We want a palm-size camera quadcopter with propeller guards, for people who have never flown anything. They'll fly it in living rooms and calm gardens, dry, 0 to 35 °C, and they'll hit things. We make components and small electronics on our own lines with our own toolroom, so plan on 100,000 a year and on pieces that suit that rate. How each is made, and what we buy in, is up to you.

It has to stay within 195 x 170 x 45 mm with the guards on, and under 135 g ready to fly. The battery is 3.7 V nominal. Plan on 23 W in hover and 0.13 h in the air, just under 8 minutes. Full lift should be at least one and a half times the weight, so a beginner can stop a drop. The guards must keep the blades off walls and furniture, and a palm pressing on top with 5 N mustn't reach them. It should survive a 1 m fall onto a wooden floor. The user swaps the battery without tools and can't put it in the wrong way round. It charges from any 5 V USB-C lead, and overnight is fast enough.

The main camera must look anywhere from level to straight down and stay where it's put. The aircraft should also hold its place over a floor indoors, without satellites. Our remote already exists: control is on 2.4 GHz and the picture goes over WiFi. One more thing: the power button on the aircraft has to stop the motors even if the software has hung.

**Design reasoning**

**What the brief asks of the rotors**

At the 135 g limit the weight is 1.32 N, so full lift must reach 1.99 N, or 0.50 N a rotor. The battery must give 23 W x 0.13 h = 3.0 Wh. I aim at 110 g. My tally of the pieces comes nearer 120 g, so I judge lift at 120 g too. The other cases are a 5 N palm, a 1 m fall and a jammed propeller.

**Design decisions**

1. **Four 61 mm propellers in rings that are part of the body.** Rotor axes stand 98 mm apart across and 74 mm apart lengthwise. The rings are 75.4 mm outside, so each side's pair overlaps by 1.4 mm and merges. The body fills the space between the pairs. Smaller propellers of 50 mm would shorten the aircraft by 22 mm. But ideal power for the same lift goes with 1/diameter, here 22% more, and the flight would drop to about 0.11 h. Open arms with separate hoops also lose: they add joints just where the aircraft hits walls.

2. **Hollow rings, split at one level.** Upper shell and lower frame meet at z 15. Together they make a ring section 5.7 wide and 8.7 high with 0.95 mm walls. A single open channel would save the eight screws round the rings, but it twists far more easily. Tongues locate the halves, and two screws close each ring beside its outer struts. The blades run 1.5 mm inside the duct wall.

3. **Direct-drive brushless motors.** A geared brushed motor needs simpler electronics, but its brushes wear and its teeth collect carpet fluff. I buy a 1503 outrunner of 9,000 rpm/V.
   - Need: about 2.4 mN m at 15,000 rpm in hover, and 4.6 mN m at 21,000 rpm for full lift.
   - Motor: 3 mN m steady, 5 mN m peak. Its constant is 60/(2π x 9,000) = 1.06 mN m/A. The controller's 4.6 A limit gives 4.9 mN m in the windings, and I count on 4.6 at the shaft, in short bursts.
   - Reducer: none.
   - Bearings: two of 1.5 x 4 x 2 mm. A clip below the lower one keeps the bell from lifting off.
   - Structure: three M1.4 screws on a 6.6 mm circle hold the base, each taking 4.6/(3 x 3.3) = 0.46 N of torque reaction. Three struts carry each motor cup.

   Each propeller should give 0.57 N at full speed, an estimate still to be tested. Diagonal rotors turn the same way and neighbours opposite ways, so the torques cancel.

4. **One grille over each side's pair.** Four single grilles would need more handling. The left pair of rings is the right one turned half round, so one mould serves both sides. PA6 suits clips that spring over the ring, but these are still too short. The hoop over the rotor stands nearly 4 mm above the blades.

5. **A camera tilted by hand.** A motor would allow tilting in flight, but it needs gearing, a driver and mass. Instead, a 1 mm O-ring on each pivot is squeezed into a 0.8 mm gap. Pads meet the bulkhead at level and at straight down. A second camera looks through the belly, and with a barometer it lets the aircraft hold its place.

6. **A welded battery pack that slides in from the tail.** The cell holds 3.7 V x 1 Ah = 3.7 Wh, and the flight uses 81% of it. It is rated 25 A against a 19 A peak. Six hooks carry the pack, lugs at its tail block it when reversed, and a square catch holds it until a tab is pressed. A door with a loose cell and lead would be lighter, but a beginner would handle a bare pouch. Blades under the flight board enter the pack directly, so no battery leads run through the aircraft.

7. **Boards and heat.** The flight board carries four motor bridges, the sensors and the 2.4 GHz radio. The power key works a latch chip that opens the main switch with no firmware between. The controller opens the same switch if a propeller jams. The WiFi video module makes 1.2 W of the electronics' 2.1 W of heat. It sits on an aluminium plate with 27 cm² of surface, counting both faces. Notches in the front ducts let propeller air into the body.

**Leads that must survive crashes**

- Three 1 mm leads leave each motor through its deck and run below the inner strut. Ribs 0.8 to 0.9 mm apart grip them at both ends, so the plug takes no pull.
- A seven-pole lead joins the flight and key boards, and a four-pole lead feeds the video module.
- Both camera flexes stay in the middle plane and bend only flatwise.
- No lead goes to the upper shell, so it lifts straight off.

**Making 100,000 a year**

- Shells, camera housing, belly cover and battery case: injection-moulded ABS. Clips and hooks have windows opposite them, so the moulds open straight.
- Grilles and propellers: injection-moulded PA6, for toughness.
- Heat spreader: 0.4 mm aluminium 5052-H32 from a progressive die.
- Icon panel: die-cut polycarbonate film. Light baffle, barometer foams and cell tape: die-cut foam.
- Flight, key and charge boards: FR4, populated and reflowed.
- Bought: motors, cell, cameras, video module, thermal pad, barometer, connectors, switch, O-rings and screws.

**Assembly, all onto the lower frame**

1. Thread each motor's plug down through its cup and up into the wing. Screw the motor on from below and press its leads between the ribs.
2. Fit the belly cover with the downward camera.
3. Close the front camera, slip on its O-rings and lay it in its half seats.
4. Lower the flight board and plug in the motors.
5. Add the spreader with the video module. Drive the four screws that hold spreader and board together, and connect the flexes.
6. Fit the key board and its lead.
7. Close the upper shell with fourteen screws from below.
8. Screw on the propellers, matching dot to dot and dash to dash, then clip on the grilles.
9. Build the pack, weld its lid ultrasonically and slide it in.

For service, a propeller needs one grille off and two screws out. The flight and key boards are reached by removing the battery, which covers two of the shell's screws, then the grilles, the fourteen screws and the upper shell.

**Check against the brief**

| Target | Verdict |
|---|---|
| 195 x 170 x 45 mm | Met: 176 x 152 x 40.3 |
| Under 135 g | To be weighed with the added guards: 110 g planned and about 120 g by tally, both without them |
| 3.7 V, 23 W, 0.13 h | Voltage met; power and time to be tested, with 81% of the cell used |
| Lift 1.5 times weight | To be tested: 4 x 0.57 N is 1.9 times 120 g |
| Blades off walls and furniture | Met at the sides by closed rings; missed above and below, where a thin corner can still enter until the guards change as set out under "What I accept and what must still change" |
| 5 N palm | To be tested: I estimate 2.3 N per mm at the hoop, so 2.2 mm of nearly 4 |
| 1 m fall | To be tested |
| Battery swap, one way round | Met by the shape: no tools, and the lugs strike the hooks if it is reversed; the catch's force and life to be tested |
| USB-C, overnight | Time met on paper: 1,000 mAh at 0.25 A is 4 h plus the taper; different leads to be tested |
| Camera level to straight down | Range met, 90°; holding to be tested |
| Holding place indoors | To be tested |
| Remote on 2.4 GHz, WiFi picture | Both radios fitted; link to be tested |
| Power key stops motors | To be tested with the firmware halted; the latch circuit doesn't rely on it |
| 0 to 35 °C, dry | Open on the ground until the firmware throttles the video module; heat to be tested at 35 °C, and the cell's voltage under load and flight time at 0 °C |
| 100,000 a year | Processes suit it; not costed |

**What I accept and what must still change**

- The guards aren't finger-proof. Gaps of over 17 mm remain between hoop and rim, about 28 mm is open between the long bar and the duct's inner side, and the ducts are open below. This one can't stay: before release the grilles need closer bars over the whole rotor, and each duct a guard underneath, so that neither a finger nor a thin corner reaches the blades. The model doesn't have these changes yet: it still shows the open grilles and no guards under the ducts. Their spacing has to be worked out and tried with a child-size test finger, and they will cost some mass, lift and flight time.
- The pack puts the centre of mass about 3 mm behind the rotors' middle. The rear motors then need 2.4 x (1 + 3/37) = 2.6 mN m in hover, close to their 3 mN m. The added guards will bring them closer still, so the motors' heat has to be tested with those fitted.
- On the ground with the rotors stopped, the video module has no moving air. At about 10 W/m²K its plate runs 1.2/(10 x 0.0027) = 44 K above the air inside, so 79 °C or more in a 35 °C room. This stays open: the firmware must throttle the module on the ground, to a temperature limit I still need from its maker.
- The motors are open to dust and wet grass.
- The grille's clips are short, so their snap force and life need testing. First they need more length or a smaller barb: if the rim doesn't give, they strain by 1.5 x 1.1 x 0.8/3.75² = 9%, and PA6 stands about 4% in repeated use.

design.py (build123d, millimetres) builds the pieces and their assembly, and ends with product, the parts list, where each made piece names the folder of its shop programs. Its other words: bodies: what moves as one, the first standing still; joins: how the copies of a body hold; joints: a tree, each at 0 in the pose drawn; holds_by: the pair that keeps a setting, or hand, or load; stops: copies that meet at the end of a range; followers: pushed along until they touch; cables: drawn only; order: each copy with the way it comes from, and how far; show: about six seconds of the product at work; limbs: a latch, tab or flap that bends as part of its piece; yearly: how many are made in a year; spec: the ratings, loads, sizes and flows of such a product; drives: what moves each axis; tools: tool points with their payload; balances: it walks, flies, swims or balances. Part 1 of 2:

FILE: design.py
"""Mini camera quadcopter with propeller guards. x to its right, y to its nose, z up."""

import math
from functools import cache
from itertools import accumulate

from build123d import *


# ---- Airframe
ROTOR_X, ROTOR_Y = 49, 37
WALL, SMALL_WALL, DRAFT = 0.95, 1.05, 1  # shells; camera and belly; degrees
LOW, SEAM, RING_TOP = 10.6, 15, 19.3  # underside of the frame, joint of the shells, crest of the rings
FLOOR = LOW + WALL
DUCT_R, RING_R = 32, 37.7
RING_LIP, RING_SHOULDER, RING_EDGE = 3.6, 2.1, 0.6  # bell mouth, outer rounding, lower edges
WING_FROM, WING_TO, WING_REACH = 160, 280, 24  # the sector in which a ring widens into the wing
WING_FOOT, WING_ROOT, WING_RISE = 45, 18.5, 7  # the wing climbs to the flank between these x
WING_END = 11  # rings and wings end inside the body
# The back, from nose to tail: y, z, and how far its crown falls at CROWN_X
BACK = [(57.6, 13, 0.3), (57.3, 22, 0.3), (56.6, 30, 0.4), (54.8, 36, 0.5), (50.5, 39.3, 0.7), (42, 40.2, 1), (30, 40.3, 1.8), (17, 39.7, 2.3), (0, 38.3, 2.7),
        (-14, 36.6, 3), (-25.5, 34.7, 3), (-35, 32.7, 2.9), (-48, 29.7, 2.7), (-53.2, 27.8, 2.3), (-56, 24.7, 2), (-57.4, 20.5, 1.9), (-58.8, 13, 1.8)]
CROWN_X, CREASE_R = 12, 2.2
# The flank: y, half width at the seam, knuckle x and z, crease x and z
FLANK = [(60, 14.2, 12.8, 33.5, 10.8, 37.5), (52, 15.6, 14.3, 34.6, 11.9, 38.8), (44, 16.3, 15, 35, 12.4, 39.2), (36, 16.5, 15.4, 34, 12.7, 39), (28, 17.2, 16.6, 30, 12.9, 38.4),
         (18, 19.6, 19, 24.5, 13, 37.2), (6, 21, 20.5, 22, 13, 35.8), (-6, 21, 20.5, 21, 12.8, 34.4), (-18, 19.4, 19, 20, 12.4, 32.9), (-28, 17.2, 17, 18.8, 11.9, 31.3),
         (-37, 16.5, 16.2, 18.5, 11.4, 29.8), (-48, 16.1, 15.8, 18.5, 10.8, 27.7), (-60, 15.4, 15.1, 18.5, 10, 25.3)]
TAIL_Y, TAIL_CORNER, TAIL_LEAN = -58.4, ((15.7, -53), (9, -57.4)), 12  # chamfered corners of the tail
NOSE_SIDE = ((16.1, 47), (15.6, 52), (14.7, 57.1))  # the cheek at the seam
NOTCH_X, BULKHEAD_Y, NOTCH_DRAFT = 9.3, 42, 0.6  # the camera's bay between the cheeks
RECESS_Y, RECESS_W, RECESS_DEEP, RECESS_FADE = 16, 13, 1, -22  # U-shaped recess in the back
SCOOP = ((-26, 24.4, 30.4, -0.1), (-40.5, 23.3, 27.6, 0.9))  # shoulder scoop: y, lower and upper z, depth
KEY_Y, KEY_D, KEY_SLOT, KEY_NECK = -25.5, 8.2, 0.7, 3.8  # the key is a tongue inside a C-shaped slot
KEY_ROOT, KEY_SWING = KEY_Y + 2.8, 3.6  # the key bends here, by these degrees
KEY_T, KEY_THIN = 0.5, 7  # its neck and the roof in front of it are thinned from below over this length
PANEL_Y, PANEL_Z, PANEL_TILT = -42, 30, 13  # middle of the panel's seat
PANEL_W, PANEL_L, PANEL_T = 10, 15, 0.5
LAMP_X, LAMP_DY = 3.05, 3.1
LAMPS = [(x * LAMP_X, y * LAMP_DY) for y in (1, -1) for x in (-1, 1)]

# ---- Screws and bosses
SHELL_SCREW, SMALL_SCREW, BOARD_SCREW, MOTOR_SCREW = (1.7, 5), (1.4, 4), (1.4, 5), (1.4, 3)  # diameter, length
SHELL_PILOT, SMALL_PILOT, SHELL_CLEAR, SMALL_CLEAR = 1.35, 1.1, 1.9, 1.6
SHELL_BOSS, SMALL_BOSS, SHELL_WELL, SMALL_WELL = 3.5, 3.1, 3.6, 2.9
SEAT = 1  # plastic under a screw's head
SHELL_SCREWS = [((s * x, y), z) for x, y, z in ((11.4, 38, 32.5), (28, 0, SEAM), (10.1, -48.5, 21)) for s in (-1, 1)]  # place, and height at which well and boss meet
BELLY_SCREWS = [(-10.9, 25.5), (10.9, 25.5)]
FLIGHT_SCREWS = [(s * 11.8, y) for y in (32, -24.2) for s in (-1, 1)]
KEY_SCREWS, KEY_RESTS = [(-5.2, -31.5), (5.2, -31.5)], [(-6.2, -43), (6.2, -43)]
RING_SCREW_R, RING_SCREW_ANGLES, RING_SEAT = 35, (5, 85), 1.2  # two close each ring, beside its outer struts

# ---- Motor cups and struts
CUP_R, CUP_LOW, CUP_TOP = 9.4, 2, 8
DECK, MOUNT = 5, 6.2  # the deck in a cup; the motor stands on it
STRUT_W, LEAD_STRUT_W = 2, 3.8
STRUT_TOP, STRUT_LOW = (7.3, 12.8), (2.6, 8.6)  # heights at the cup and at the duct
INWARD = 225  # the lead strut of the front right ring; two more follow at 120 degrees
FOOT_R, FOOT_ARC = 6.1, 110
LEAD_D, LEAD_DOWN_R, LEAD_UP_R = 1, 5.8, 36.6  # 26 AWG; where the leads leave the deck and enter the wing
PINCH, PINCHES = 0.9, ((CUP_R - 0.4, CUP_LOW), (DUCT_R - 0.6, 6.6))  # ribs grip the leads at both ends of the strut: gap, radius and lower end
PLUG_WAY = 10.5  # length of the slots through which a motor's plug is threaded
INLETS, INLET_W, INLET_LOW = (-16, 0, 16), 6, 13  # air inlets in the front ducts, by their angle from the lead strut
OUTLETS_X, OUTLET = (18, 20.4, 22.8), (1.2, 9)  # air outlets under the right wing
MARK_D, MARK_L, MARK_DEEP = 1.3, 3, 0.25  # a dot marks the clockwise propellers and their rings, a dash the others

# ---- Motor 1503, heights above its mounting face
BELL_D, BELL_LOW, BELL_TOP = 17.8, 2.5, 8.1
BASE_D, BASE_T, TUBE_D = 16.4, 2, 5
STATOR_D, STACK, STACK_LOW, SLOTS, POLES = 15, 3, 3.1, 9, 12
YOKE_D, CAP_LOW, PROP_SEAT = 17, 6.9, 8.7
SHAFT_D, BEARING_D, BEARING_W, BEARING_Z = 1.5, 4, 2, (0.6, 4.4)  # 681X
BASE_PCD, PROP_PCD = 6.6, 9

# ---- Propeller, heights above its seat
HUB_D, HUB_H, HUB_FLOOR, BLADES = 14, 4.4, 1.4, 3
# The blade: radius, leading edge y and z, trailing edge y and z, thickness
BLADE = [(5, 3.6, 3.5, -2.8, 0.6, 1.4), (8, 5.9, 3.8, -4.4, -0.3, 1.3), (13, 7.7, 4, -6.2, -2, 1.15), (20, 7, 3.6, -5.7, -1.1, 1),
         (26, 5.6, 3.1, -4.7, -0.15, 0.9), (30.6, 4.3, 2.7, -3.7, 0.5, 0.85)]
AEROFOIL = ((0.08, 0.42), (0.2, 0.64), (0.38, 0.82), (0.55, 0.95), (0.72, 1), (0.87, 0.8), (0.96, 0.33))  # along the chord from the trailing edge, share of the thickness beyond the edge's
PROP_R, TIP_R, CAMBER, TRAILING_T = 30.5, 2.5, 0.05, 0.3
# Rotors: name, side, end, hand (1 turns anticlockwise from above), angle of a blade
ROTORS = [("front left", -1, 1, -1, -25), ("front right", 1, 1, 1, -24), ("rear right", 1, -1, -1, -98), ("rear left", -1, -1, 1, -82)]

# ---- Grille, angles about the front right rotor
BAR, BAR_DEEP, DOME_TOP, DOME_R = 1.5, 2.2, 26, 146
RIM_IN, RIM_R, RIM_LOW, RIM_T, RIM_PLAY = 35.9, 39, 14.2, 1.1, 0.2
RIM_FROM, RIM_TO, BAR_END = -78, 113, 111
HOOP_R, SPOKES, LONG_BAR_X, NODE_Y = 17.5, (56, -33), 46, 35.5
CLIPS, CLIP_ARC, CLIP_NOTCH, BARB, CATCH = (-55, 23, 100), 8, 10, 0.8, LOW - 0.15
BRIDGE_TOP, BRIDGE_END = 22.3, 63.4
LIP_R = 32.6  # a lip under each bar's end reaches into the bell mouth
PEG_X, PEG_D, PEG_LOW = 46.6, 2, 17  # a peg under the bridge stands in the wing

# ---- Camera, about its pivot
TILT_Y, TILT_Z, TILT_RANGE = 51.5, 25, 90
CAM_X, CAM_R, CAM_FRONT, BARREL_D, BARREL_END = 8.6, 8.8, 5.1, 14, 8.6
PIVOT_D, PIVOT_END, PIVOT_PLAY, ORING_CORD = 3, 10.8, 0.2, 1
TONGUE_W = (8, 5.2)  # the frame's pivot tongue at its root and top
CAM_SCREW_X, CAM_STOP, FLEX_Z = 5.8, 9.55, -4
HOLDER, HOLDER_T, LENS_D, LENS_L = 8, 4, 6, 3.8  # camera module with an M6 lens

# ---- Battery pack and belly
PACK_X, PACK_FRONT, PACK_LOW, PACK_CHIN, PACK_INSET = 14.5, 20.2, 0.4, 6.5, 0.5
PACK_CORNER, DIRECTOR_H, MELT = 1.5, 0.3, 0.11  # lead-in of its front corners; ridge on the tub's rim, and the film into which the weld spreads it
LID_LOW, LID_TOP, RAIL_X, RAIL_FROM, RAIL_LUG = 9.55, 10.5, 15.7, -52.6, (1.6, 1.8)
HOOKS_Y, HOOK_L, HOOK_PLAY, HOOK_WALL = (-46.9, -17, 12), 6.8, 0.2, 1.1
HOOK_MOUTH, HOOK_FLARE, HOOK_RAMP = 2, 0.55, 1  # length of a hook's lead-in, and how far it opens sideways and down
LATCH_X, LATCH_ROOT, LATCH_TIP, LATCH_SLOT = (-13.4, -7.6), -11, 4, 1  # the battery's latch, a tongue in the frame's floor
CATCH_W, CATCH_L, CATCH_H = 4.6, 3, 0.8  # its square catch
TAB_X, TAB_L, TAB_H = -21.5, 6.5, 2.2  # its tab, which a thumb presses up beside the pack
CELL_T, CELL_W, CELL_L, CELL_END, CELL_Y, TAPE_T = 7, 26, 52, 3.3, -25.3, 0.5  # 702652
CHARGE_W, CHARGE_L, CHARGE_R, CHARGE_Y, CHARGE_Z, CHARGE_LAMP = 26.4, 14, 1.5, 12, 2.5, (-6, 16.6)
USB_W, USB_H, USB_L, USB_X = 8.9, 3.2, 6.8, PACK_X - 0.1  # USB-C receptacle and its mouth
POWER_W, POWER_H, POWER_L, POWER_PITCH = 9, 4.5, 6.5, 4  # two-blade battery connector
PLUG_W, PLUG_L, BLADE_L = 8, 4.5, 5.6  # its header, soldered under the flight board
BELLY = ((14.5, 20.5), (14.5, 28.5), (7, 41.8))
BELLY_LOW, DOWN_Y, VENT_Y = 2.6, 36.6, 30.2

# ---- Boards
FLIGHT_W, FLIGHT_L, FLIGHT_Y, FLIGHT_Z, FLIGHT_T, POST_HOLE = 29, 76, -3, 17.5, 1, 3.6
KEYS_W, KEYS_L, KEYS_Y, KEYS_Z, THIN_T = 15.2, 29, -35.2, 24.6, 0.8
SWITCH_Y, SWITCH_H, SWITCH_BODY, SWITCH_TRAVEL, KEY_GAP = -27.6, 1.5, 1.1, 0.13, 0.2  # Alps SKRK
BAFFLE_L, BAFFLE_T, BAFFLE_FITTED, BAFFLE_HOLE = 15.4, 2, 1.4, 3
TAPE_W, TAPE_L = 14, 28
BARO_FOAM, BARO_RING_T, BARO_HOLE = (9.6, 9.6, 2), 1.5, 3.6
LOCK_W, LOCK_L, LOCK_H, LOCK_PITCH, LOCK_X = 9.95, 7.6, 2, 2, FLIGHT_W / 2 - 0.5  # Molex Pico-Lock 2.0, side entry; its mouth
SH_L, SH_H, SH_PITCH, KEY_POLES, VIDEO_POLES = 4.25, 2.9, 1, 7, 4  # JST SH, side entry
VIDEO_SOCKET_X, KEYS_SOCKET_Y, PLUG_OUT, PLUG_GRIP = 5.4, -46, 1.6, 0.04
BARO_AT, BARO_SIZE = (0, 4), (2, 2.5, 1)  # under the board
VIDEO_W, VIDEO_L, VIDEO_Y, VIDEO_H, FLEX_W, FLEX_TOP_IN = 15, 30, 12.5, 2.9, 5, 7.5
SPREADER_T, SPREADER_H, SPREADER_FOOT, PAD_T = 0.4, 5, (4, 4), 0.3  # the video module's heat spreader bridges the flight board
SPREADER_NOTCH = (1.8, 0.8)  # how far the plate is cut back between its legs, and the corners' radius
AERIAL_AT = (8.8, -38.6)  # foot of a quarter-wave wire for 2.4 GHz

BOTTOM = (Align.CENTER, Align.CENTER, Align.MIN)
TOP = (Align.CENTER, Align.CENTER, Align.MAX)
FRONT_RIGHT = Axis((ROTOR_X, ROTOR_Y, 0), (0, 0, 1))
RING_SCREWS = [(side * (ROTOR_X + RING_SCREW_R * math.cos(math.radians(a))), end * (ROTOR_Y + RING_SCREW_R * math.sin(math.radians(a)))) for _, side, end, _, _ in ROTORS for a in RING_SCREW_ANGLES]
BOARD_BOSSES = [*((at, FLIGHT_Z) for at in FLIGHT_SCREWS), *((at, KEYS_Z) for at in KEY_SCREWS)]
CATCH_X, PLUG_Y = sum(LATCH_X) / 2, BELLY[0][1] + SMALL_WALL + 0.15  # middle of the battery's catch, rear face of the power plug
PANEL_PLANE = Plane((0, PANEL_Y, PANEL_Z), x_dir=(1, 0, 0), z_dir=Vector(0, 0, 1).rotate(Axis.X, PANEL_TILT))


def lean(height, angle=DRAFT):
    return height * math.tan(math.radians(angle))


def polar(radius, angle):
    return Vector(radius, 0, 0).rotate(Axis.Z, angle)


def both_sides(half):
    """An outline from its right half."""
    return [*half, *((-x, y) for x, y in reversed(half) if x)]


def radial(angle, origin=(0, 0, 0)):
    """The upright plane through a rotor's axis: u is the radius, v the height."""
    return Plane(origin, x_dir=polar(1, angle), z_dir=polar(1, angle - 90))


def post(at, d, z0, z1, angle=0.5):
    """A round post or core pin, d across at z0 and narrowing toward z1 by its draft."""
    height, foot = abs(z1 - z0), Plane((*at, z0), z_dir=(0, 0, z1 - z0))
    return Solid.make_cone(d / 2, d / 2 - lean(height, angle), height, foot) if angle else Solid.make_cylinder(d / 2, height, foot)


def rib(at, width, length, z0, z1, angle=0.5):
    """A drafted block, width x length at z0 and narrowing toward z1."""
    with BuildPart() as block:
        with BuildSketch(Plane((*at, z0), x_dir=(1, 0, 0), z_dir=(0, 0, z1 - z0))):
            Rectangle(width, length)
        extrude(amount=abs(z1 - z0), taper=angle)
    return block.part


def mouth(at, d, z, way):
    """The lead-in of a hole that runs from z along way."""
    return Solid.make_cone(d / 2 + 0.3, d / 2 - 0.2, 0.5, Plane((*at, z), z_dir=(0, 0, way)))


def hand_mark(hand, at, z, way, turn=0):
    """The mark of a rotor's hand, sunk from z along way."""
    with BuildPart() as mark:
        with BuildSketch(Plane((*at, z), x_dir=polar(1, turn), z_dir=(0, 0, way))):
            SlotOverall(MARK_L, MARK_D) if hand > 0 else Circle(MARK_D / 2)
        extrude(amount=MARK_DEEP, taper=10)
    return mark.part


def four(part):
    """The front right feature at all four rotors."""
    left = part.mirror(Plane.YZ)
    return [part, left, part.mirror(Plane.XZ), left.mirror(Plane.XZ)]


# ---------------------------------------------------------------- the skin


def oval(t):
    return math.sqrt(1 - (1 - min(max(t, 0), 1)) ** 2)


def ease(t):
    return math.sin(math.pi / 2 * min(max(t, 0), 1)) ** 2


def ring_point(angle, s):
    """A point on top of the front right ring: s runs from 0 at the duct to 1 outside."""
    part = (angle - WING_FROM) / (WING_TO - WING_FROM)
    width = RING_R - DUCT_R + WING_REACH * ease(1 - abs(2 * part - 1))
    out = width * ease(s)
    at = FRONT_RIGHT.position + polar(DUCT_R + out, angle)
    level = WING_ROOT - 3  # inside the flank the wing levels off
    x = level + math.log1p(math.exp(at.X - level))
    rise = WING_RISE * (max(WING_FOOT - x, 0) / (WING_FOOT - WING_ROOT)) ** 3.5 * ease(part * 2.8 - 0.2) * (part < 1)
    return at + (0, 0, SEAM + (RING_TOP - SEAM + rise) * oval(out / (RING_LIP + 0.7 * rise)) * oval((width - out) / RING_SHOULDER))


def ring_section(angle, wall, steps=18):
    """The ring's outline across it, or that of the room one wall inside."""
    out, up = polar(1, angle), Vector(0, 0, 1)
    points = [ring_point(angle, 0) + out * wall - up * wall]
    for s in (k / steps for k in range(1, steps)):
        along = (ring_point(angle, s + 0.02) - ring_point(angle, s - 0.02)).normalized()
        normal = along.cross(ring_point(angle + 1, s) - ring_point(angle - 1, s)).normalized()
        square = up * along.dot(out) - out * along.Z
        points.append(ring_point(angle, s) - square * wall / max(square.dot(normal), 0.8))
    points.append(ring_point(angle, 1) - out * wall - up * wall)
    return Wire([Edge.make_spline(points, parameters=list(range(steps + 1))), Edge.make_line(points[-1], points[0])])


@cache
def ring_pair(wall=0):
    """The two right rings and the wing between them."""
    first, last = WING_FROM - 10, WING_TO + 10
    with BuildPart() as rings:
        add(Solid.make_loft([ring_section(angle, wall) for angle in range(first, last + 1, 5)]))
        revolve(Face(ring_section(last, wall)), FRONT_RIGHT, 360 - last + first)
        with Locations((WING_END, 0, 0)):
            Box(100, 100, 50, align=Align.MIN, mode=Mode.INTERSECT)
        mirror(about=Plane.XZ)
    return rings.part


@cache
def back_body(wall=0):
    """All that lies under the crowned back."""
    middle = [Vector(0, y, z) for y, z, _ in BACK]
    run = [0, *accumulate((b - a).length for a, b in zip(middle, middle[1:]))]
    ways = [(b - a).normalized() for a, b in zip(middle, middle[1:])]
    inward = [Vector(1, 0, 0).cross(a + b).normalized() for a, b in zip(ways[:1] + ways, ways + ways[-1:])]
    sections = []
    for step, share in ((-2, 3.6), (-1, 1), (0, 0), (1, 1), (2, 3.6)):
        points = [p + (step * CROWN_X, 0, 0) + n * (fall * share + wall * math.hypot(1, 2 * fall * bool(step) / CROWN_X)) for p, n, (_, _, fall) in zip(middle, inward, BACK)]
        points[0].Z = points[-1].Z = BACK[0][1]
        sections.append(Wire([Edge.make_spline(points, parameters=run), Edge.make_line(points[-1], points[0])]))
    return Solid.make_loft(sections)


@cache
def flank_body(wall=0):
    """All that lies between the flanks: a steep side below the knuckle, a sloping shoulder above it."""
    sections = []
    for y, base, knuckle_x, knuckle_z, crease_x, crease_z in FLANK:
        low, high = (base - knuckle_x) / (knuckle_z - SEAM), (knuckle_x - crease_x) / (crease_z - knuckle_z)
        low_in, high_in = (1.02 * wall * math.hypot(1, slope) for slope in (low, high))
        drop = (high_in - low_in) / (high - low)
        half = [(base + 3 * low - low_in, SEAM - 3), (knuckle_x - low_in + low * drop, knuckle_z - drop), (crease_x - 7 * high - high_in, crease_z + 7)]
        sections.append(Wire.make_polygon([(x, y, z) for x, z in both_sides(half)]))
    return Solid.make_loft(sections)


@cache
def fuselage(wall=0):
    (x0, y0), (x1, y1) = TAIL_CORNER
    facing = Vector(y0 - y1, x1 - x0, 0).normalized() + (0, 0, lean(1, TAIL_LEAN))
    with BuildPart() as hull:
        add(back_body(wall))
        add(flank_body(wall), mode=Mode.INTERSECT)
        for side in (-1, 1):
            split(bisect_by=Plane((side * x0, y0, SEAM), z_dir=(side * facing.X, facing.Y, facing.Z)).offset(-wall), keep=Keep.BOTTOM)
        split(bisect_by=Plane.XY.offset(SEAM - 1.5 * wall))
        fillet([edge for edge in hull.edges() if edge.bounding_box().max.Z > SEAM + 0.5], CREASE_R - wall)
    return hull.part


def camera_bay(wall, way):
    """The bay between the cheeks, opening upward (1) or downward (-1) from the seam."""
    reach = 30
    return rib((0, BULKHEAD_Y + reach), 2 * (NOTCH_X + wall), 2 * (reach + wall), SEAM, SEAM + way * reach, -NOTCH_DRAFT).fuse(
        rib((0, BULKHEAD_Y + reach), 2 * (NOTCH_X + wall), 2 * (reach + wall), SEAM, SEAM - way * 3, NOTCH_DRAFT))


def back_recess(wall=0):
    """The U-shaped recess: its floor is the back itself, tipped down toward the nose."""
    tip = math.degrees(math.atan2(RECESS_DEEP, RECESS_Y - RECESS_FADE))
    hinge = Axis((0, RECESS_FADE, BACK[9][1]), (1, 0, 0))
    length, level = RECESS_Y - RECESS_FADE + 6, BACK[7][1] - RECESS_DEEP - 0.4
    with BuildPart() as recess:
        with BuildSketch(Plane((0, RECESS_Y, level - 1.5 * wall), x_dir=(1, 0, 0), z_dir=Vector(0, 0, 1).rotate(Axis.X, 4)).offset(-1.5)):
            with Locations((0, -length / 2 - 2)):
                RectangleRounded(RECESS_W - 3, length, 3)
        extrude(amount=4, taper=-58)
        add(back_body(wall).rotate(hinge, -tip), mode=Mode.SUBTRACT)
    return recess.part


def scoop(wall=0):
    """The wedge-shaped scoop in the right shoulder; its upper wall stands along the pull."""
    sections = []
    for (y, low, high, deep), way in zip(SCOOP, (1, -1)):
        a, b = next((a, b) for a, b in zip(FLANK, FLANK[1:]) if a[0] >= y > b[0])
        _, _, knuckle_x, knuckle_z, crease_x, crease_z = (p + (q - p) * (y - a[0]) / (b[0] - a[0]) for p, q in zip(a, b))
        slope = (knuckle_x - crease_x) / (crease_z - knuckle_z)
        x_low, x_high = (knuckle_x - slope * (z - knuckle_z) - deep - 1.25 * wall for z in (low, high))
        corners = [(x_low + 3, low - 1.5 - wall), (x_low + slope * wall, low - wall), (x_high + slope * 1.5, high - 1.5), (x_high + slope * 1.5 - 0.3, high + 3), (x_low + 3, high + 3)]
        sections.append(Wire.make_polygon([(x, y + way * wall, z) for x, z in corners]))
    return Solid.make_loft(sections)


@cache
def shell_body(wall=0):
    """The upper shell's outside, or the room one wall inside it."""
    with BuildPart() as body:
        add(fuselage(wall))
        add(back_recess(wall), mode=Mode.SUBTRACT)
        add([scoop(wall), scoop(wall).mirror(Plane.YZ)], mode=Mode.SUBTRACT)
        add(camera_bay(wall, 1), mode=Mode.SUBTRACT)
        with BuildSketch(PANEL_PLANE.offset(-wall)):
            RectangleRounded(PANEL_W + 0.4 + 2 * wall, PANEL_L + 0.4 + 2 * wall, 0.8 + wall)
        extrude(amount=4, taper=-PANEL_TILT - 2, mode=Mode.SUBTRACT)
        add([ring_pair(wall), ring_pair(wall).mirror(Plane.YZ)])
    return body.part


# ---------------------------------------------------------------- upper shell


def pivot_outline(play=0):
    """The tongue that carries a camera pivot, seen from the side."""
    root, top = (w / 2 + play for w in TONGUE_W)
    return [(TILT_Y - root, SEAM - 1), (TILT_Y + root, SEAM - 1), (TILT_Y + top, TILT_Z), (TILT_Y - top, TILT_Z)]


@cache
def shell_room():
    """The room in the upper shell, less its bosses, plunger and light block."""
    keys_top, roof = KEYS_Z + THIN_T, 42
    ring_bosses = [boss for angle in RING_SCREW_ANGLES for boss in four(Pos(ROTOR_X, ROTOR_Y) * Rot(Z=angle) * rib((RING_SCREW_R, 0), RING_R - DUCT_R, SMALL_BOSS - 0.2, SEAM, RING_TOP, -DRAFT))]
    with BuildPart() as room:
        add(shell_body(WALL))
        add(rib((0, KEY_Y + KEY_THIN / 2), KEY_D - KEY_SLOT, KEY_THIN, KEYS_Z + 7, roof, 3) & back_body(KEY_T))  # the key's thin neck
        add(ring_bosses, mode=Mode.SUBTRACT)
        add([post(at, SHELL_BOSS, z, roof, -0.5) for at, z in SHELL_SCREWS], mode=Mode.SUBTRACT)
        add([Pos(x, y) * Rot(Z=math.copysign(30, x)) * rib((0, 2.5), 0.8, 2.8, z + 0.5, roof, -0.5) for (x, y), z in SHELL_SCREWS[:2]], mode=Mode.SUBTRACT)  # webs to the bulkhead
        add(post((0, SWITCH_Y), 1.9, keys_top + SWITCH_H + KEY_GAP, roof, -1), mode=Mode.SUBTRACT)  # plunger under the key
        add(rib((0, PANEL_Y), PANEL_W + 0.2, 4 * LAMP_DY + 1, keys_top + BAFFLE_FITTED, roof, -1), mode=Mode.SUBTRACT)  # light block
        add([post(at, SHELL_PILOT, z - 0.1, z + SHELL_SCREW[1] - 0.3, 0) for at, z in SHELL_SCREWS])
        add([post(at, SMALL_PILOT, SEAM - 0.1, SEAM + SMALL_SCREW[1] - RING_SEAT + 0.5, 0) for at in RING_SCREWS])
        add([mouth(at, SHELL_PILOT, z - 0.05, 1) for at, z in SHELL_SCREWS] + [mouth(at, SMALL_PILOT, SEAM - 0.05, 1) for at in RING_SCREWS])
    return room.part


@cache
def shell_top_openings():
    """The key's slot and bar, the four light wells, and the holes for the grilles' pegs."""
    with BuildPart() as openings:
        with BuildSketch(Plane.XY.offset(KEYS_Z + 7)) as slot:
            with Locations((0, KEY_Y)):
                Circle(KEY_D / 2)
                Circle(KEY_D / 2 - KEY_SLOT, mode=Mode.SUBTRACT)
                Rectangle(KEY_NECK, KEY_D, align=(Align.CENTER, Align.MIN), mode=Mode.SUBTRACT)
            fillet(slot.vertices().filter_by(lambda v: abs(abs(v.X) - KEY_NECK / 2) < 0.01), 0.4 * KEY_SLOT)
            with Locations((0, KEY_Y + 2.6)):
                SlotOverall(4.2, KEY_SLOT, rotation=90)
        extrude(amount=6)
        add([post((side * PEG_X, 0), PEG_D + 0.2, RING_TOP - 1.5, RING_TOP + 0.5, -2) for side in (-1, 1)])
        with BuildSketch(Plane.XY.offset(KEYS_Z + THIN_T + BAFFLE_FITTED - 0.2)):
            with Locations((0, PANEL_Y)), GridLocations(PANEL_W / 2 - 0.3, 2 * LAMP_DY, 2, 2):
                RectangleRounded(3.4, 2 * LAMP_DY - 1.3, 0.6)
        extrude(amount=7, taper=-0.6)
    return openings.part


@cache
def shell_wall_openings():
    """Slots for the pivots and their tongues in the cheeks, and the window for the flex in the bulkhead."""
    with BuildPart() as openings:
        with BuildSketch(Plane.YZ):
            Polygon(*pivot_outline(0.1), align=None)
            with Locations((TILT_Y, TILT_Z)):
                Circle((PIVOT_D + PIVOT_PLAY) / 2)
        extrude(amount=NOTCH_X + WALL + 0.6, both=True)
        with BuildSketch(Plane.XZ.offset(-BULKHEAD_Y - 0.5)):
            Polygon(*both_sides([(4, SEAM - 1), (3, TILT_Z + 8)]), align=None)
        extrude(amount=WALL + 1.2)
    return openings.part


@cache
def make_upper_shell():
    with BuildPart() as shell:
        add(shell_body())
        add(shell_room(), mode=Mode.SUBTRACT)
        add(shell_top_openings(), mode=Mode.SUBTRACT)
        add(shell_wall_openings(), mode=Mode.SUBTRACT)
    return shell.part


# ---------------------------------------------------------------- lower frame


def strut_height(radius, heights=STRUT_TOP):
    return heights[0] + (heights[1] - heights[0]) * (radius - CUP_R) / (DUCT_R - CUP_R)


@cache
def frame_body(wall=0):
    """The frame's tub (deck and ring channels), or the room one wall inside it."""
    top, low, waist = SEAM + wall, LOW + wall, STRUT_TOP[1] - 0.5
    plan = Plane.XY.offset(top)
    with BuildPart() as body:
        with BuildSketch(plan):
            with BuildLine():
                half = [*reversed(TAIL_CORNER), (NOSE_SIDE[0][0], -NOSE_SIDE[0][1]), (ROTOR_X, -10), (ROTOR_X, 10), *NOSE_SIDE, (0, BACK[0][0] - 0.1)]
                outline = Polyline(*both_sides(half))
                ThreePointArc(outline @ 1, (0, TAIL_Y), outline @ 0)
            make_face()
            if wall:
                offset(amount=-wall, kind=Kind.INTERSECTION)
        extrude(amount=low - top, taper=DRAFT)
        with BuildPart(mode=Mode.PRIVATE) as disc:
            add(post((ROTOR_X, ROTOR_Y), 2 * (RING_R - wall), top, low, DRAFT))
            fillet(disc.edges().sort_by(Axis.Z)[0], RING_EDGE - wall / 3)
        add(four(disc.part))
        with BuildPart(mode=Mode.PRIVATE) as duct:  # narrowest where the struts meet it
            with BuildSketch(radial(INWARD - 90, FRONT_RIGHT.position)):
                r = DUCT_R + wall
                if wall:
                    Polygon((0, low - 1), (r + lean(top - low + 1), low - 1), (r - lean(1), top + 1), (0, top + 1), align=None)
                else:
                    Polygon((0, low - 1), (r + 1.4, low - 1), (r, low + 0.4), (r - 0.05, waist), (r + 0.02, top + 1), (0, top + 1), align=None)
            revolve(axis=FRONT_RIGHT)
        add(four(duct.part), mode=Mode.SUBTRACT)
        add(camera_bay(wall, -1) if not wall else rib((0, BULKHEAD_Y + 30), 2 * (NOTCH_X + wall), 2 * (30 + wall), top + 1, 0, -NOTCH_DRAFT), mode=Mode.SUBTRACT)
    return body.part


@cache
def motor_cup():
    """A cup with its foot and three struts, about its rotor, the lead strut along +x."""
    waist, root = STRUT_TOP[0] - 0.5, DUCT_R + 0.6
    with BuildPart() as cup:
        with BuildSketch(radial(60)):
            Polygon((0, CUP_LOW), (CUP_R - 0.5, CUP_LOW), (CUP_R - 0.1, CUP_LOW + 0.4), (CUP_R, waist), (CUP_R - 0.03, CUP_TOP - 0.3), (CUP_R - 0.3, CUP_TOP), (0, CUP_TOP), align=None)
        revolve(axis=Axis.Z)
        for angle, width in ((0, LEAD_STRUT_W), (120, STRUT_W), (240, STRUT_W)):
            sections = []
            for r in (CUP_R - 0.8, root):
                top, low = strut_height(r), strut_height(r, STRUT_LOW)
                half = [(width / 2 - lean(top - low), low), (width / 2, top - 0.4), (width / 2 - 0.4, top)]
                sections.append(Face(Wire.make_polygon([(r, y, z) for y, z in both_sides(half)])).rotate(Axis.Z, angle))
            loft(sections, ruled=True)
            with BuildSketch(radial(angle)):  # the strut runs out under the ring; the lead strut ends in two cheeks
                r, low = PINCHES[1]
                heel = [(root, strut_height(root, STRUT_LOW))] if angle else [(r - 3, strut_height(r - 3, STRUT_LOW) + 0.2), (r - 1, low), (r + 1, low)]
                Polygon(*heel, (root + 2.2, LOW + 0.3), (heel[0][0], LOW + 0.3), align=None)
            extrude(amount=width / 2 - 0.2, both=True)
        add(post((0, 0), BASE_D + 0.2, MOUNT, CUP_TOP, -DRAFT), mode=Mode.SUBTRACT)
        add(post((0, 0), 2 * (CUP_R - 1.05), CUP_LOW, DECK, DRAFT), mode=Mode.SUBTRACT)
        with BuildSketch(radial(180 - FOOT_ARC / 2)):  # foot
            Polygon((FOOT_R - 0.5, 0), (FOOT_R + 0.5, 0), (FOOT_R + 0.6, DECK), (FOOT_R - 0.6, DECK), align=None)
        revolve(axis=Axis.Z, revolution_arc=FOOT_ARC)
        channel = LEAD_STRUT_W - 2 * WALL  # the lead strut is hollow from below
        sections = [Face(Wire.make_polygon([(r, y, z) for y, z in both_sides([(channel / 2 + 0.08, strut_height(r) - 8), (channel / 2 - 0.04, strut_height(r) - 1.1)])])) for r in (CUP_R - 1.3, DUCT_R - 0.3)]
        loft(sections, ruled=True, mode=Mode.SUBTRACT)
        add(rib((DUCT_R + 1, 0), 6, channel - 0.1, LOW, 0, -DRAFT), mode=Mode.SUBTRACT)  # the channel runs out between the cheeks
        for r, low in PINCHES:
            with BuildSketch(Plane.YZ.offset(r)):
                for way in (-1, 1):
                    top = strut_height(r) - 0.9
                    Polygon(*((way * y, z) for y, z in ((PINCH / 2 + 0.3, low), (channel / 2 + 0.2, low), (channel / 2 + 0.2, top), (PINCH / 2 - 0.05, top), (PINCH / 2, low + 0.4))[::way]), align=None)
            extrude(amount=0.3, both=True)
        with BuildSketch(Plane.XY.offset(DECK)):
            Circle(1.5)  # room for the shaft's clip
            with PolarLocations(BASE_PCD / 2, 3, 60):
                Circle(SMALL_CLEAR / 2)
            with Locations((LEAD_DOWN_R, 0)):
                SlotOverall(3.8, 1.6)
            with Locations((LEAD_DOWN_R - 0.9, 0)):
                RectangleRounded(LOCK_H + 0.2, PLUG_WAY, 0.5)
        extrude(amount=MOUNT - DECK, mode=Mode.SUBTRACT)
        add(rib((LEAD_DOWN_R - 0.9, 0), LOCK_H + 0.8, PLUG_WAY + 0.6, MOUNT, MOUNT - 0.5, 45), mode=Mode.SUBTRACT)  # lead-in for the plug
    return cup.part


def ring_tongue(angle):
    """A rib across the ring's channel that stands up into the upper shell and locates it."""
    inner, outer = DUCT_R + WALL, RING_R - WALL
    with BuildPart() as tongue:
        with BuildSketch(radial(0)):
            Polygon((inner - 0.3, FLOOR - 0.2), (outer + 0.3, FLOOR - 0.2), (outer + 0.3, SEAM - 0.2), (outer - 0.15, SEAM - 0.2), (outer - 0.4, SEAM + 1.2),
                    (inner + 0.55, SEAM + 1.2), (inner + 0.15, SEAM - 0.2), (inner - 0.3, SEAM - 0.2), align=None)
        extrude(amount=WALL, both=True)
        add(rib((DUCT_R, 0), 20, WALL + 0.15, LOW, SEAM + 2, 0.7), mode=Mode.INTERSECT)
    return Pos(ROTOR_X, ROTOR_Y) * Rot(Z=angle) * tongue.part


def clip_land(angle):
    """Fills the rounding under the ring, so that a grille's barb catches on a flat."""
    edge = RING_R - lean(SEAM - LOW) - 0.02
    with BuildPart() as land:
        with BuildSketch(radial(angle - CLIP_NOTCH / 2, FRONT_RIGHT.position)):
            Polygon((edge - 1, LOW), (edge, LOW), (edge + 0.01, FLOOR - 0.2), (edge - 1, FLOOR - 0.2), align=None)
        revolve(axis=FRONT_RIGHT, revolution_arc=CLIP_NOTCH)
    return land.part


def hook_windows(high, grow=0):
    """The room over each battery hook's lip, which the mould reaches through the floor; it opens toward the tail as a lead-in."""
    inner, outer, lip = PACK_X + HOOK_PLAY - grow, RAIL_X + HOOK_PLAY + grow, LID_LOW - HOOK_PLAY - grow
    sections = []
    for y, flare, ramp in ((-HOOK_L / 2 - grow, HOOK_FLARE, HOOK_RAMP), (HOOK_MOUTH - HOOK_L / 2, 0, 0), (HOOK_L / 2 + grow, 0, 0)):
        draft = lean(high - lip)
        sections.append(Wire.make_polygon([(inner, y, lip - ramp), (outer + flare, y, lip - ramp), (outer + flare + draft, y, high), (inner - draft, y, high)]))
    window = Solid.make_loft(sections, ruled=True)
    return [Pos(Y=y) * one for one in (window, window.mirror(Plane.YZ)) for y in HOOKS_Y]


@cache
def battery_guide():
    """Three hooks for the pack's right rail, and a rib that leads it from the first to the second."""
    inner, outer, end = PACK_X + HOOK_PLAY, RAIL_X + HOOK_PLAY, HOOK_L / 2 - 0.05
    with BuildPart() as guide:
        with BuildSketch(Plane.XY.offset(LOW + 0.1)):
            with Locations(*((0, y) for y in HOOKS_Y)):
                Polygon((inner + HOOK_FLARE, -end), (outer + HOOK_WALL, -end), (outer + HOOK_WALL, end), (inner, end), (inner, HOOK_MOUTH - end), align=None)
        extrude(amount=LID_LOW - HOOK_PLAY - HOOK_RAMP - 0.5 - LOW, taper=DRAFT)
        add(rib((outer + 0.35, (HOOKS_Y[0] + HOOKS_Y[1]) / 2), 0.6, HOOKS_Y[1] - HOOKS_Y[0] - HOOK_L + 0.6, LOW + 0.1, LID_LOW, DRAFT))
    return guide.part


def latch_outline(grow=0):
    """The latch's tongue and the head that carries its tab."""
    left, right, tip, heel = LATCH_X[0] - grow, LATCH_X[1] + grow, LATCH_TIP + grow, LATCH_TIP - TAB_L - grow
    return [(left, LATCH_ROOT), (right, LATCH_ROOT), (right, tip), (TAB_X - grow, tip), (TAB_X - grow, heel), (left, heel)]


def air_inlets(grow=0):
    """Notches in the front ducts' walls just under the blades; the lead strut dams the wash in front of them."""
    notches = [Pos(ROTOR_X, ROTOR_Y) * Rot(Z=INWARD + angle) * rib((DUCT_R + WALL / 2, 0), 3, INLET_W + 2 * grow, INLET_LOW - grow, SEAM + 0.1, -3) for angle in INLETS]
    return notches + [notch.mirror(Plane.YZ) for notch in notches]


@cache
def make_lower_frame():
    with BuildPart() as frame:
        add(frame_body())
        add(frame_body(WALL), mode=Mode.SUBTRACT)
        add(air_inlets(), mode=Mode.SUBTRACT)
        add(four(Pos(ROTOR_X, ROTOR_Y) * Rot(Z=INWARD) * motor_cup()))
        add([tongue for angle in (INWARD + 120, INWARD + 240, CLIPS[0] + 5, SPOKES[0] - 12) for tongue in four(ring_tongue(angle))])
        add([land for angle in CLIPS for land in four(clip_land(angle))])
        # screw wells and bosses
        add([post(at, SHELL_WELL + 2 * WALL - 0.1, z, FLOOR - 0.2, -0.55) for at, z in SHELL_SCREWS])
        add([post(at, SHELL_BOSS, FLOOR - 0.2, LOW + SHELL_SCREW[1] + 0.2) for at in BELLY_SCREWS])
        add([post(at, SMALL_BOSS + 0.1, FLOOR - 0.2, z) for at, z in BOARD_BOSSES] + [post(at, 2.2, FLOOR - 0.2, KEYS_Z) for at in KEY_RESTS])
        add([post(at, SMALL_WELL + 2 * WALL, SEAM, FLOOR - 0.2, -0.55) for at in RING_SCREWS])
        add([post(at, SMALL_WELL, SEAM - RING_SEAT, LOW, -0.55) for at in RING_SCREWS] + [post(at, SMALL_CLEAR, LOW, SEAM, 0) for at in RING_SCREWS], mode=Mode.SUBTRACT)
        add([post(at, SHELL_WELL - 0.1, z - SEAT, LOW, -0.55) for at, z in SHELL_SCREWS], mode=Mode.SUBTRACT)
        add([post(at, SHELL_CLEAR, LOW, z, 0) for at, z in SHELL_SCREWS], mode=Mode.SUBTRACT)
        add([post(at, SHELL_PILOT, LOW, FLIGHT_Z, 0) for at in BELLY_SCREWS] + [mouth(at, SHELL_PILOT, LOW - 0.05, 1) for at in BELLY_SCREWS], mode=Mode.SUBTRACT)
        add([post(at, SMALL_PILOT, z, z - BOARD_SCREW[1], 0) for at, z in BOARD_BOSSES] + [mouth(at, SMALL_PILOT, z + 0.05, -1) for at, z in BOARD_BOSSES], mode=Mode.SUBTRACT)
        # tongues with the lower half seats of the camera's pivots
        with BuildPart(mode=Mode.PRIVATE) as tongue:
            with BuildSketch(Plane.YZ.offset(NOTCH_X - 1)):
                Polygon(*pivot_outline(), align=None)
                with Locations((TILT_Y, TILT_Z)):
                    Circle((PIVOT_D + PIVOT_PLAY) / 2 - 0.05, mode=Mode.SUBTRACT)
            extrude(amount=4)
            add(rib((NOTCH_X + 0.6, TILT_Y), 1.2, 12, SEAM, TILT_Z + 1, NOTCH_DRAFT), mode=Mode.INTERSECT)
            add(rib((NOTCH_X + 0.85, TILT_Y), 0.8, TONGUE_W[0], FLOOR - 0.2, SEAM))
        add([tongue.part, tongue.part.mirror(Plane.YZ)])
        # six hooks carry the battery and a square catch locks it
        add([battery_guide(), battery_guide().mirror(Plane.YZ)])
        add(hook_windows(FLOOR + 0.1), mode=Mode.SUBTRACT)
        with BuildSketch(Plane.YZ.offset(CATCH_X)):
            Polygon((LATCH_TIP - CATCH_L, LOW), (LATCH_TIP - 0.8, LID_TOP - CATCH_H), (LATCH_TIP, LID_TOP - CATCH_H), (LATCH_TIP, LOW), align=None)
        extrude(amount=CATCH_W / 2, both=True)
        add([rib((TAB_X + 0.6 + 2 * k, LATCH_TIP - TAB_L / 2), 0.9, TAB_L - 0.4, LOW + 0.1, LOW - TAB_H, 2) for k in range(3)])
        with BuildSketch(Plane.XY.offset(LOW - 0.01)):
            Polygon(*latch_outline(LATCH_SLOT), align=None)
            Polygon(*latch_outline(), align=None, mode=Mode.SUBTRACT)
            # ways for the power plug's blades and the lower camera's flex, and air outlets
            with Locations((0, PLUG_Y - BLADE_L / 2)):
                RectangleRounded(POWER_PITCH + 1.6, BLADE_L + 1, 0.4)
            with Locations((0, DOWN_Y + 2)):
                SlotOverall(FLEX_W + 2, 1.4)
            with Locations((0, VENT_Y)):
                SlotOverall(12, 2.8)
            with Locations(*((x, 0) for x in OUTLETS_X)):
                SlotOverall(OUTLET[1], OUTLET[0], rotation=90)
        extrude(amount=WALL + 0.02, mode=Mode.SUBTRACT)
        # ways with a lead-in for the power plug from above and the motor plugs from below; the last also let warm air out
        add(rib((0, PLUG_Y + PLUG_L / 2), PLUG_W + 0.4, PLUG_L + 0.4, LOW - 0.01, FLOOR + 0.01, -20), mode=Mode.SUBTRACT)
        add(four(Pos(ROTOR_X, ROTOR_Y) * Rot(Z=INWARD) * rib((LEAD_UP_R, 0), 3.2, PLUG_WAY, FLOOR + 0.01, LOW - 0.01, -15)), mode=Mode.SUBTRACT)
        at = FRONT_RIGHT.position + polar(RING_SCREW_R, INWARD - 180)
        add([hand_mark(hand, (side * at.X, end * at.Y), LOW, 1, -side * end * 45) for _, side, end, hand, _ in ROTORS], mode=Mode.SUBTRACT)
    return frame.part


# ---------------------------------------------------------------- grille


def dome(radius):
    return DOME_TOP - DOME_R + math.sqrt(DOME_R**2 - radius**2)


def rim_body(grow, start, arc, lip=RIM_IN):
    """All inside the rim's inner face (grow 0) or outer face (grow RIM_T), about the front right rotor."""
    crest, wide, high = DUCT_R + RING_LIP, RING_SHOULDER + RIM_PLAY + grow, RING_TOP - SEAM + 0.08 + grow
    low = RIM_LOW if lip else RIM_LOW - 1
    with BuildPart() as body:
        with BuildSketch(radial(start, FRONT_RIGHT.position)):
            with BuildLine():
                shoulder = EllipticalCenterArc((crest, SEAM), wide, high, start_angle=0, arc_size=90)
                Polyline(shoulder @ 1, (crest - 4, SEAM + high), (crest - 4, low), (crest + wide + 0.02, low), shoulder @ 0)
            make_face()
            if lip:
                with Locations((lip, 0)):
                    Rectangle(10, 30, align=Align.MIN, mode=Mode.INTERSECT)
        revolve(axis=FRONT_RIGHT, revolution_arc=arc)
    return body.part


def clip_window(angle, arc, low, grow=0):
    """The room over a clip's barb, which the mould reaches through the notch in the rim."""
    inside, land, low = RING_R + RIM_PLAY + grow, RING_TOP - 1.6 - grow, low - grow
    with BuildPart() as window:
        with BuildSketch(radial(angle - arc / 2 - grow, FRONT_RIGHT.position)):
            Polygon((RIM_IN - 1, low), (inside - 0.08, low), (inside + 0.06, land), (RIM_R + 1, land), (RIM_R + 1, DOME_TOP), (RIM_IN - 1.5, DOME_TOP), align=None)
        revolve(axis=FRONT_RIGHT, revolution_arc=arc + 2 * grow)
    return window.part


@cache
def grille_bars():
    hub, node = Vector(ROTOR_X, ROTOR_Y), Vector(LONG_BAR_X, NODE_Y)
    end = hub + polar(RING_R + 1, BAR_END)
    lines = [((LONG_BAR_X, -1), node), (node, end), (node, hub), *((hub, hub + polar(RING_R + 1, angle)) for angle in SPOKES)]
    with BuildPart() as bars:
        with BuildSketch(Plane.XY.offset(SEAM)) as plan:
            with Locations(hub):
                Circle(HOOP_R + BAR / 2)
                Circle(HOOP_R - BAR / 2, mode=Mode.SUBTRACT)
            Polygon((0, 0), (LONG_BAR_X, 0), node, end, (0, end.Y), align=None, mode=Mode.SUBTRACT)  # the hoop stays outboard of the long bar
            for a, b in lines:
                run = Vector(b) - Vector(a)
                with Locations(Vector(a) + run / 2):
                    SlotCenterToCenter(run.length, BAR, rotation=math.degrees(math.atan2(run.Y, run.X)))
            offset(amount=BAR / 3)  # out and back again rounds the inside corners
            offset(amount=-BAR / 3)
        extrude(amount=DOME_TOP)
        with Locations(hub + (0, 0, DOME_TOP - DOME_R)):
            Sphere(DOME_R, rotation=(0, 90, 0), mode=Mode.INTERSECT)
        fillet(bars.faces().filter_by(GeomType.SPHERE).edges(), BAR / 3)
        with BuildSketch(radial(180, FRONT_RIGHT.position)):  # the underside, and the knee down to the rim
            with BuildLine():
                knee, foot, rest = RIM_IN - 0.3, RIM_IN - 1, RING_TOP + 0.15
                under = RadiusArc((0, DOME_TOP - BAR_DEEP), (foot, dome(foot) - BAR_DEEP), DOME_R)
                bend = RadiusArc((knee, dome(knee) + 0.1), (RING_R - 0.3, rest), 3)
                Polyline(under @ 1, (foot + 0.1, rest), bend @ 1)
                Polyline(bend @ 0, (knee, DOME_TOP), (RIM_R + 3, DOME_TOP), (RIM_R + 3, LOW), (0, LOW), under @ 0)
            make_face()
        revolve(axis=FRONT_RIGHT, mode=Mode.SUBTRACT)
    return bars.part


def bar_lip(angle):
    """The lip under a bar's end. It follows the bell mouth, so that the ring lies between it and the rim."""
    mouth_line = [(r, SEAM + (RING_TOP - SEAM) * oval((r - DUCT_R) / RING_LIP) + 0.12) for r in (LIP_R + 0.6, LIP_R + 1.4, DUCT_R + RING_LIP - 0.3)]
    with BuildPart() as lip:
        with BuildSketch(radial(0)):
            with BuildLine():
                seat = Spline(*mouth_line)
                Polyline(seat @ 1, (mouth_line[-1][0], RING_TOP + 1.3), (LIP_R - 0.15, RING_TOP + 1.3), (LIP_R, mouth_line[0][1]), seat @ 0)
            make_face()
        extrude(amount=BAR, both=True)
        add(rib((LIP_R, 0), 10, BAR - 0.2, RING_TOP + 1.4, SEAM, 2), mode=Mode.INTERSECT)
    return Pos(ROTOR_X, ROTOR_Y) * Rot(Z=angle) * lip.part

@cache
def make_grille():
    """The right grille; turned half round it is the left one."""
    inside, run = RING_R + RIM_PLAY, FRONT_RIGHT.position + polar(RING_R + 1, BAR_END) - (LONG_BAR_X, NODE_Y)
    skew = math.degrees(math.atan2(run.Y, run.X)) - BAR_END  # the long bar's end against the radius
    with BuildPart() as grille:
        add(rim_body(RIM_T, RIM_FROM, RIM_TO - RIM_FROM))
        add(grille_bars())
        with BuildPart(mode=Mode.PRIVATE) as bridge:  # over the waist between the rings
            with BuildSketch(Plane.XZ):
                with BuildLine():
                    start, step = LONG_BAR_X - BAR, BRIDGE_END - 7
                    flat = Polyline((BRIDGE_END - 0.3, RING_TOP - 0.8), (BRIDGE_END, RIM_LOW), (step, RIM_LOW), (step - 0.2, RING_TOP + 0.1), (start, RING_TOP + 0.1), (start + 0.1, BRIDGE_TOP), (ROTOR_X + 3, BRIDGE_TOP))
                    TangentArc(flat @ 1, flat @ 0, tangent=(1, 0))
                make_face()
            extrude(amount=-6)
            add(post((ROTOR_X, ROTOR_Y), 2 * RIM_IN - 2.6, SEAM - 2, DOME_TOP, -3), mode=Mode.SUBTRACT)
        add(bridge.part)
        add(rim_body(0, 180, 360, 0), mode=Mode.SUBTRACT)
        add([bar_lip(angle) for angle in SPOKES])
        add(bar_lip(BAR_END).rotate(Axis(FRONT_RIGHT.position + polar(RING_R + 1, BAR_END), (0, 0, 1)), skew))
        for angle in CLIPS:
            with BuildPart(mode=Mode.PRIVATE) as clip:
                with BuildSketch(radial(-CLIP_ARC)):
                    Polygon((inside - 0.15, RIM_LOW + 0.3), (inside - 0.15, CATCH), (RING_R - BARB, CATCH), (RING_R - BARB, CATCH - 0.4), (inside - 0.1, CATCH - 1.3),
                            (RIM_R - 0.2, CATCH - 1.3), (RIM_R - 0.05, RIM_LOW + 0.3), align=None)
                revolve(axis=Axis.Z, revolution_arc=2 * CLIP_ARC)
                add(rib((RING_R, 0), 10, RIM_R * math.radians(CLIP_ARC), SEAM, CATCH - 2, 2), mode=Mode.INTERSECT)
            add(Pos(ROTOR_X, ROTOR_Y) * Rot(Z=angle) * clip.part)
            add(clip_window(angle, CLIP_NOTCH, CATCH), mode=Mode.SUBTRACT)
        split(bisect_by=Plane.XZ, keep=Keep.BOTTOM)
        mirror(about=Plane.XZ)
        add(rib((ROTOR_X + 2.8, 0), 6.4, 2.2, RING_TOP, BRIDGE_TOP - 1.2, 2), mode=Mode.SUBTRACT)  # the bridge is cored out
        with BuildPart(mode=Mode.PRIVATE) as peg:
            add(post((PEG_X, 0), PEG_D, RING_TOP + 0.3, PEG_LOW, DRAFT))
            chamfer(peg.edges().sort_by(Axis.Z)[0], 0.4)
        add(peg.part)
    return grille.part


# ---------------------------------------------------------------- propellers


def camber_point(row, t):
    """A point on a blade section's middle line: t runs from 0 at the trailing to 1 at the leading edge."""
    radius, lead_y, lead_z, trail_y, trail_z, _ = row
    return Vector(radius, trail_y + (lead_y - trail_y) * t, trail_z + (lead_z - trail_z) * t + 4 * CAMBER * (lead_y - trail_y) * t * (1 - t))


def blade_section(row):
    """A cambered aerofoil with a round nose and a thin trailing edge."""
    stations, nose = ((0, 0), *AEROFOIL), camber_point(row, 1)
    faces = []
    for way in (1, -1):
        points = [camber_point(row, t) + (0, 0, way * (TRAILING_T + share * (row[5] - TRAILING_T)) / 2) for t, share in stations] + [nose]
        run = [1 - math.sqrt(1 - t) for t, _ in stations] + [1]
        faces.append(Edge.make_spline(points, [(points[1] - points[0]) / run[1], Vector(0, 0, -way * 1.5 * row[5])], parameters=run, scale=False))
    return Wire([*faces, Edge.make_line(faces[1] @ 0, faces[0] @ 0)])


@cache
def propeller_body():
    """The anticlockwise propeller without its mark."""
    with BuildPart() as propeller:
        with BuildPart(mode=Mode.PRIVATE) as blade:
            add(Solid.make_loft([blade_section(row) for row in BLADE]))
            with BuildSketch() as tip:
                Circle(PROP_R)
                Polygon((0, -12), (PROP_R - 8, BLADE[-1][3] - 3), (PROP_R + 1, BLADE[-1][3] + 1), (PROP_R + 1, BLADE[-1][1] - 1), (PROP_R - 8, BLADE[-1][1] + 3), (0, 12), align=None, mode=Mode.INTERSECT)
                fillet(tip.vertices().sort_by(Axis.X)[-2:], TIP_R)
            extrude(amount=2 * HUB_H, both=True, mode=Mode.INTERSECT)
        add(post((0, 0), HUB_D, 0, HUB_H, 0.6))
        chamfer(propeller.edges().sort_by(Axis.Z)[-1], 0.25)
        with PolarLocations(0, BLADES):
            add(blade.part)
        screws = [(0, way * PROP_PCD / 2) for way in (-1, 1)]
        add([post(at, SMALL_WELL, HUB_H, HUB_FLOOR, DRAFT) for at in screws] + [post(at, SMALL_CLEAR - 0.1, 0, HUB_H, 0) for at in screws], mode=Mode.SUBTRACT)
        add([post((0, 0), SHAFT_D + 0.05, 0, HUB_H, 0), mouth((0, 0), SHAFT_D, 0, 1)], mode=Mode.SUBTRACT)
        with BuildSketch() as pockets:  # cored out from below
            Circle(HUB_D / 2 - 1.2)
            Rectangle(SMALL_WELL + 2.3, HUB_D, mode=Mode.SUBTRACT)
            fillet(pockets.vertices(), 0.6)
        extrude(amount=HUB_H - 1.4, taper=DRAFT, mode=Mode.SUBTRACT)
    return propeller.part


@cache
def make_propeller_ccw():
    with BuildPart() as propeller:
        add(propeller_body())
        add(hand_mark(1, (-PROP_PCD / 2, 0), HUB_H, -1, 90), mode=Mode.SUBTRACT)
    return propeller.part


@cache
def make_propeller_cw():
    with BuildPart() as propeller:
        add(propeller_body())
        mirror(about=Plane.XZ, mode=Mode.REPLACE)
        add(hand_mark(-1, (-PROP_PCD / 2, 0), HUB_H, -1), mode=Mode.SUBTRACT)
    return propeller.part


# ---------------------------------------------------------------- motor, bought as one unit


def make_motor_base():
    with BuildPart() as base:
        Cylinder(BASE_D / 2, BASE_T, align=BOTTOM)
        chamfer(base.edges().sort_by(Axis.Z)[0], 0.3)
        Cylinder(TUBE_D / 2, BEARING_Z[1] + BEARING_W, align=BOTTOM)
        with BuildSketch():
            Circle(BEARING_D / 2 - 0.3)
            with PolarLocations(BASE_PCD / 2, 3, 60):
                Circle(MOTOR_SCREW[0] / 2)
            with PolarLocations(LEAD_DOWN_R + 1.6, 3):  # air ways; the leads leave through the first
                RectangleRounded(6.4, 4.4, 1)
        extrude(amount=PROP_SEAT, mode=Mode.SUBTRACT)
        Cylinder(BEARING_D / 2, BEARING_Z[0] + BEARING_W, align=BOTTOM, mode=Mode.SUBTRACT)
        with Locations((0, 0, BEARING_Z[1])):
            Cylinder(BEARING_D / 2, BEARING_W, align=BOTTOM, mode=Mode.SUBTRACT)
    return base.part


def make_motor_stator():
    with BuildPart() as stator:
        with BuildSketch(Plane.XY.offset(STACK_LOW)):
            Circle(STATOR_D / 2)
            Circle(STATOR_D / 2 - 0.7, mode=Mode.SUBTRACT)
            with PolarLocations(STATOR_D / 2, SLOTS, 180 / SLOTS):
                Rectangle(3, 1, mode=Mode.SUBTRACT)
            with PolarLocations(STATOR_D / 4 + 1.2, SLOTS):
                Rectangle(STATOR_D / 2 - 3, 1.1)
            Circle(TUBE_D / 2 + 0.9)
            Circle(TUBE_D / 2, mode=Mode.SUBTRACT)
        extrude(amount=STACK)
    return stator.part


def make_motor_winding():
    """Nine coils, one on each tooth, and the ring of their connections."""
    inner, outer = TUBE_D / 2 + 1, STATOR_D / 2 - 1
    with BuildPart() as winding:
        with BuildPart(mode=Mode.PRIVATE) as coil:
            for r, width in ((inner, 2.2), (outer, 3.4)):
                with BuildSketch(Plane.YZ.offset(r)):
                    with Locations((0, STACK_LOW + STACK / 2)):
                        RectangleRounded(width, STACK + 1.2, 0.7)
            loft()
        with PolarLocations(0, SLOTS):
            add(coil.part)
        with BuildSketch(Plane.XY.offset(STACK_LOW - 0.8)):
            Circle(outer - 1)
            Circle(inner + 1, mode=Mode.SUBTRACT)
        extrude(amount=0.5)
        with Locations((0, 0, STACK_LOW + STACK / 2)), PolarLocations(STATOR_D / 3, SLOTS):
            Box(4, 1.1, STACK, mode=Mode.SUBTRACT)
    return winding.part


def make_motor_bearing():
    with BuildPart() as bearing:
        Cylinder(BEARING_D / 2, BEARING_W, align=BOTTOM)
        Cylinder(SHAFT_D / 2 + 0.02, BEARING_W, align=BOTTOM, mode=Mode.SUBTRACT)
        with BuildSketch(Plane.XY, Plane.XY.offset(BEARING_W - 0.15)):  # the shields lie back between the rings
            Circle(BEARING_D / 2 - 0.35)
            Circle(SHAFT_D / 2 + 0.35, mode=Mode.SUBTRACT)
        extrude(amount=0.15, mode=Mode.SUBTRACT)
    return bearing.part


def make_motor_bell():
    with BuildPart() as bell:
        with BuildSketch(Plane.XY.offset(BELL_LOW)):
            Circle(BELL_D / 2)
            Circle(YOKE_D / 2, mode=Mode.SUBTRACT)
        extrude(amount=BELL_TOP - BELL_LOW)
        chamfer(bell.edges().group_by(Axis.Z)[-1].sort_by(SortBy.RADIUS)[-1], 0.25)
    return bell.part


def make_motor_magnets():
    with BuildPart() as magnets:
        with BuildSketch(Plane.XY.offset(STACK_LOW - 0.2)):
            Circle(YOKE_D / 2)
            Circle(STATOR_D / 2 + 0.25, mode=Mode.SUBTRACT)
            with PolarLocations(STATOR_D / 2, POLES):
                Rectangle(1.6, 0.8, mode=Mode.SUBTRACT)
        extrude(amount=STACK + 0.4)
    return magnets.part


def make_motor_cap():
    with BuildPart() as cap:
        with BuildSketch(Plane.XZ):
            Polygon((SHAFT_D / 2, BEARING_Z[1] + BEARING_W + 0.03), (1.1, BEARING_Z[1] + BEARING_W + 0.03), (1.1, CAP_LOW), (YOKE_D / 2, CAP_LOW), (YOKE_D / 2, BELL_TOP - 0.2),
                    (HUB_D / 2 + 0.4, PROP_SEAT), (SHAFT_D / 2, PROP_SEAT), align=None)
        revolve(axis=Axis.Z)
        with BuildSketch():
            with PolarLocations(PROP_PCD / 2, 2, 90):
                Circle(MOTOR_SCREW[0] / 2)
            with PolarLocations(HUB_D / 2 - 0.3, 6):  # air windows
                RectangleRounded(2.8, 4, 1)
        extrude(amount=PROP_SEAT, mode=Mode.SUBTRACT)
    return cap.part


def make_motor_shaft():
    """The shaft with the clip under the lower bearing."""
    with BuildPart() as shaft:
        with Locations((0, 0, -0.3)):
            Cylinder(SHAFT_D / 2, PROP_SEAT + HUB_H - 0.5, align=BOTTOM)
        chamfer(shaft.edges().filter_by(GeomType.CIRCLE), 0.2)
        with Locations((0, 0, BEARING_Z[0] - 0.03)):
            Cylinder(1.3, 0.3, align=TOP)
    return shaft.part


# ---------------------------------------------------------------- camera; its halves are drawn looking along +z, y down


def camera_pivots(way):
    with BuildPart() as pivots:
        Cylinder(PIVOT_D / 2, 2 * PIVOT_END, rotation=(0, 90, 0))
        chamfer(pivots.edges().filter_by(GeomType.CIRCLE), 0.3)
        split(bisect_by=Plane.XY, keep=Keep.TOP if way > 0 else Keep.BOTTOM)
    return pivots.part


@cache
def camera_front_body(wall=0):
    with BuildPart() as body:
        add(rib((0, 0), 2 * (CAM_X - wall), 2 * (CAM_R - wall), 0, CAM_FRONT - wall, DRAFT))
        fillet([edge for edge in body.edges() if edge.center().Z > 1], 2.6 - wall)
        add(post((0, 0), BARREL_D - 2 * wall, 1, BARREL_END - wall, 2))
        fillet(body.edges().sort_by(Axis.Z)[-1], 1.2 - wall)
    return body.part
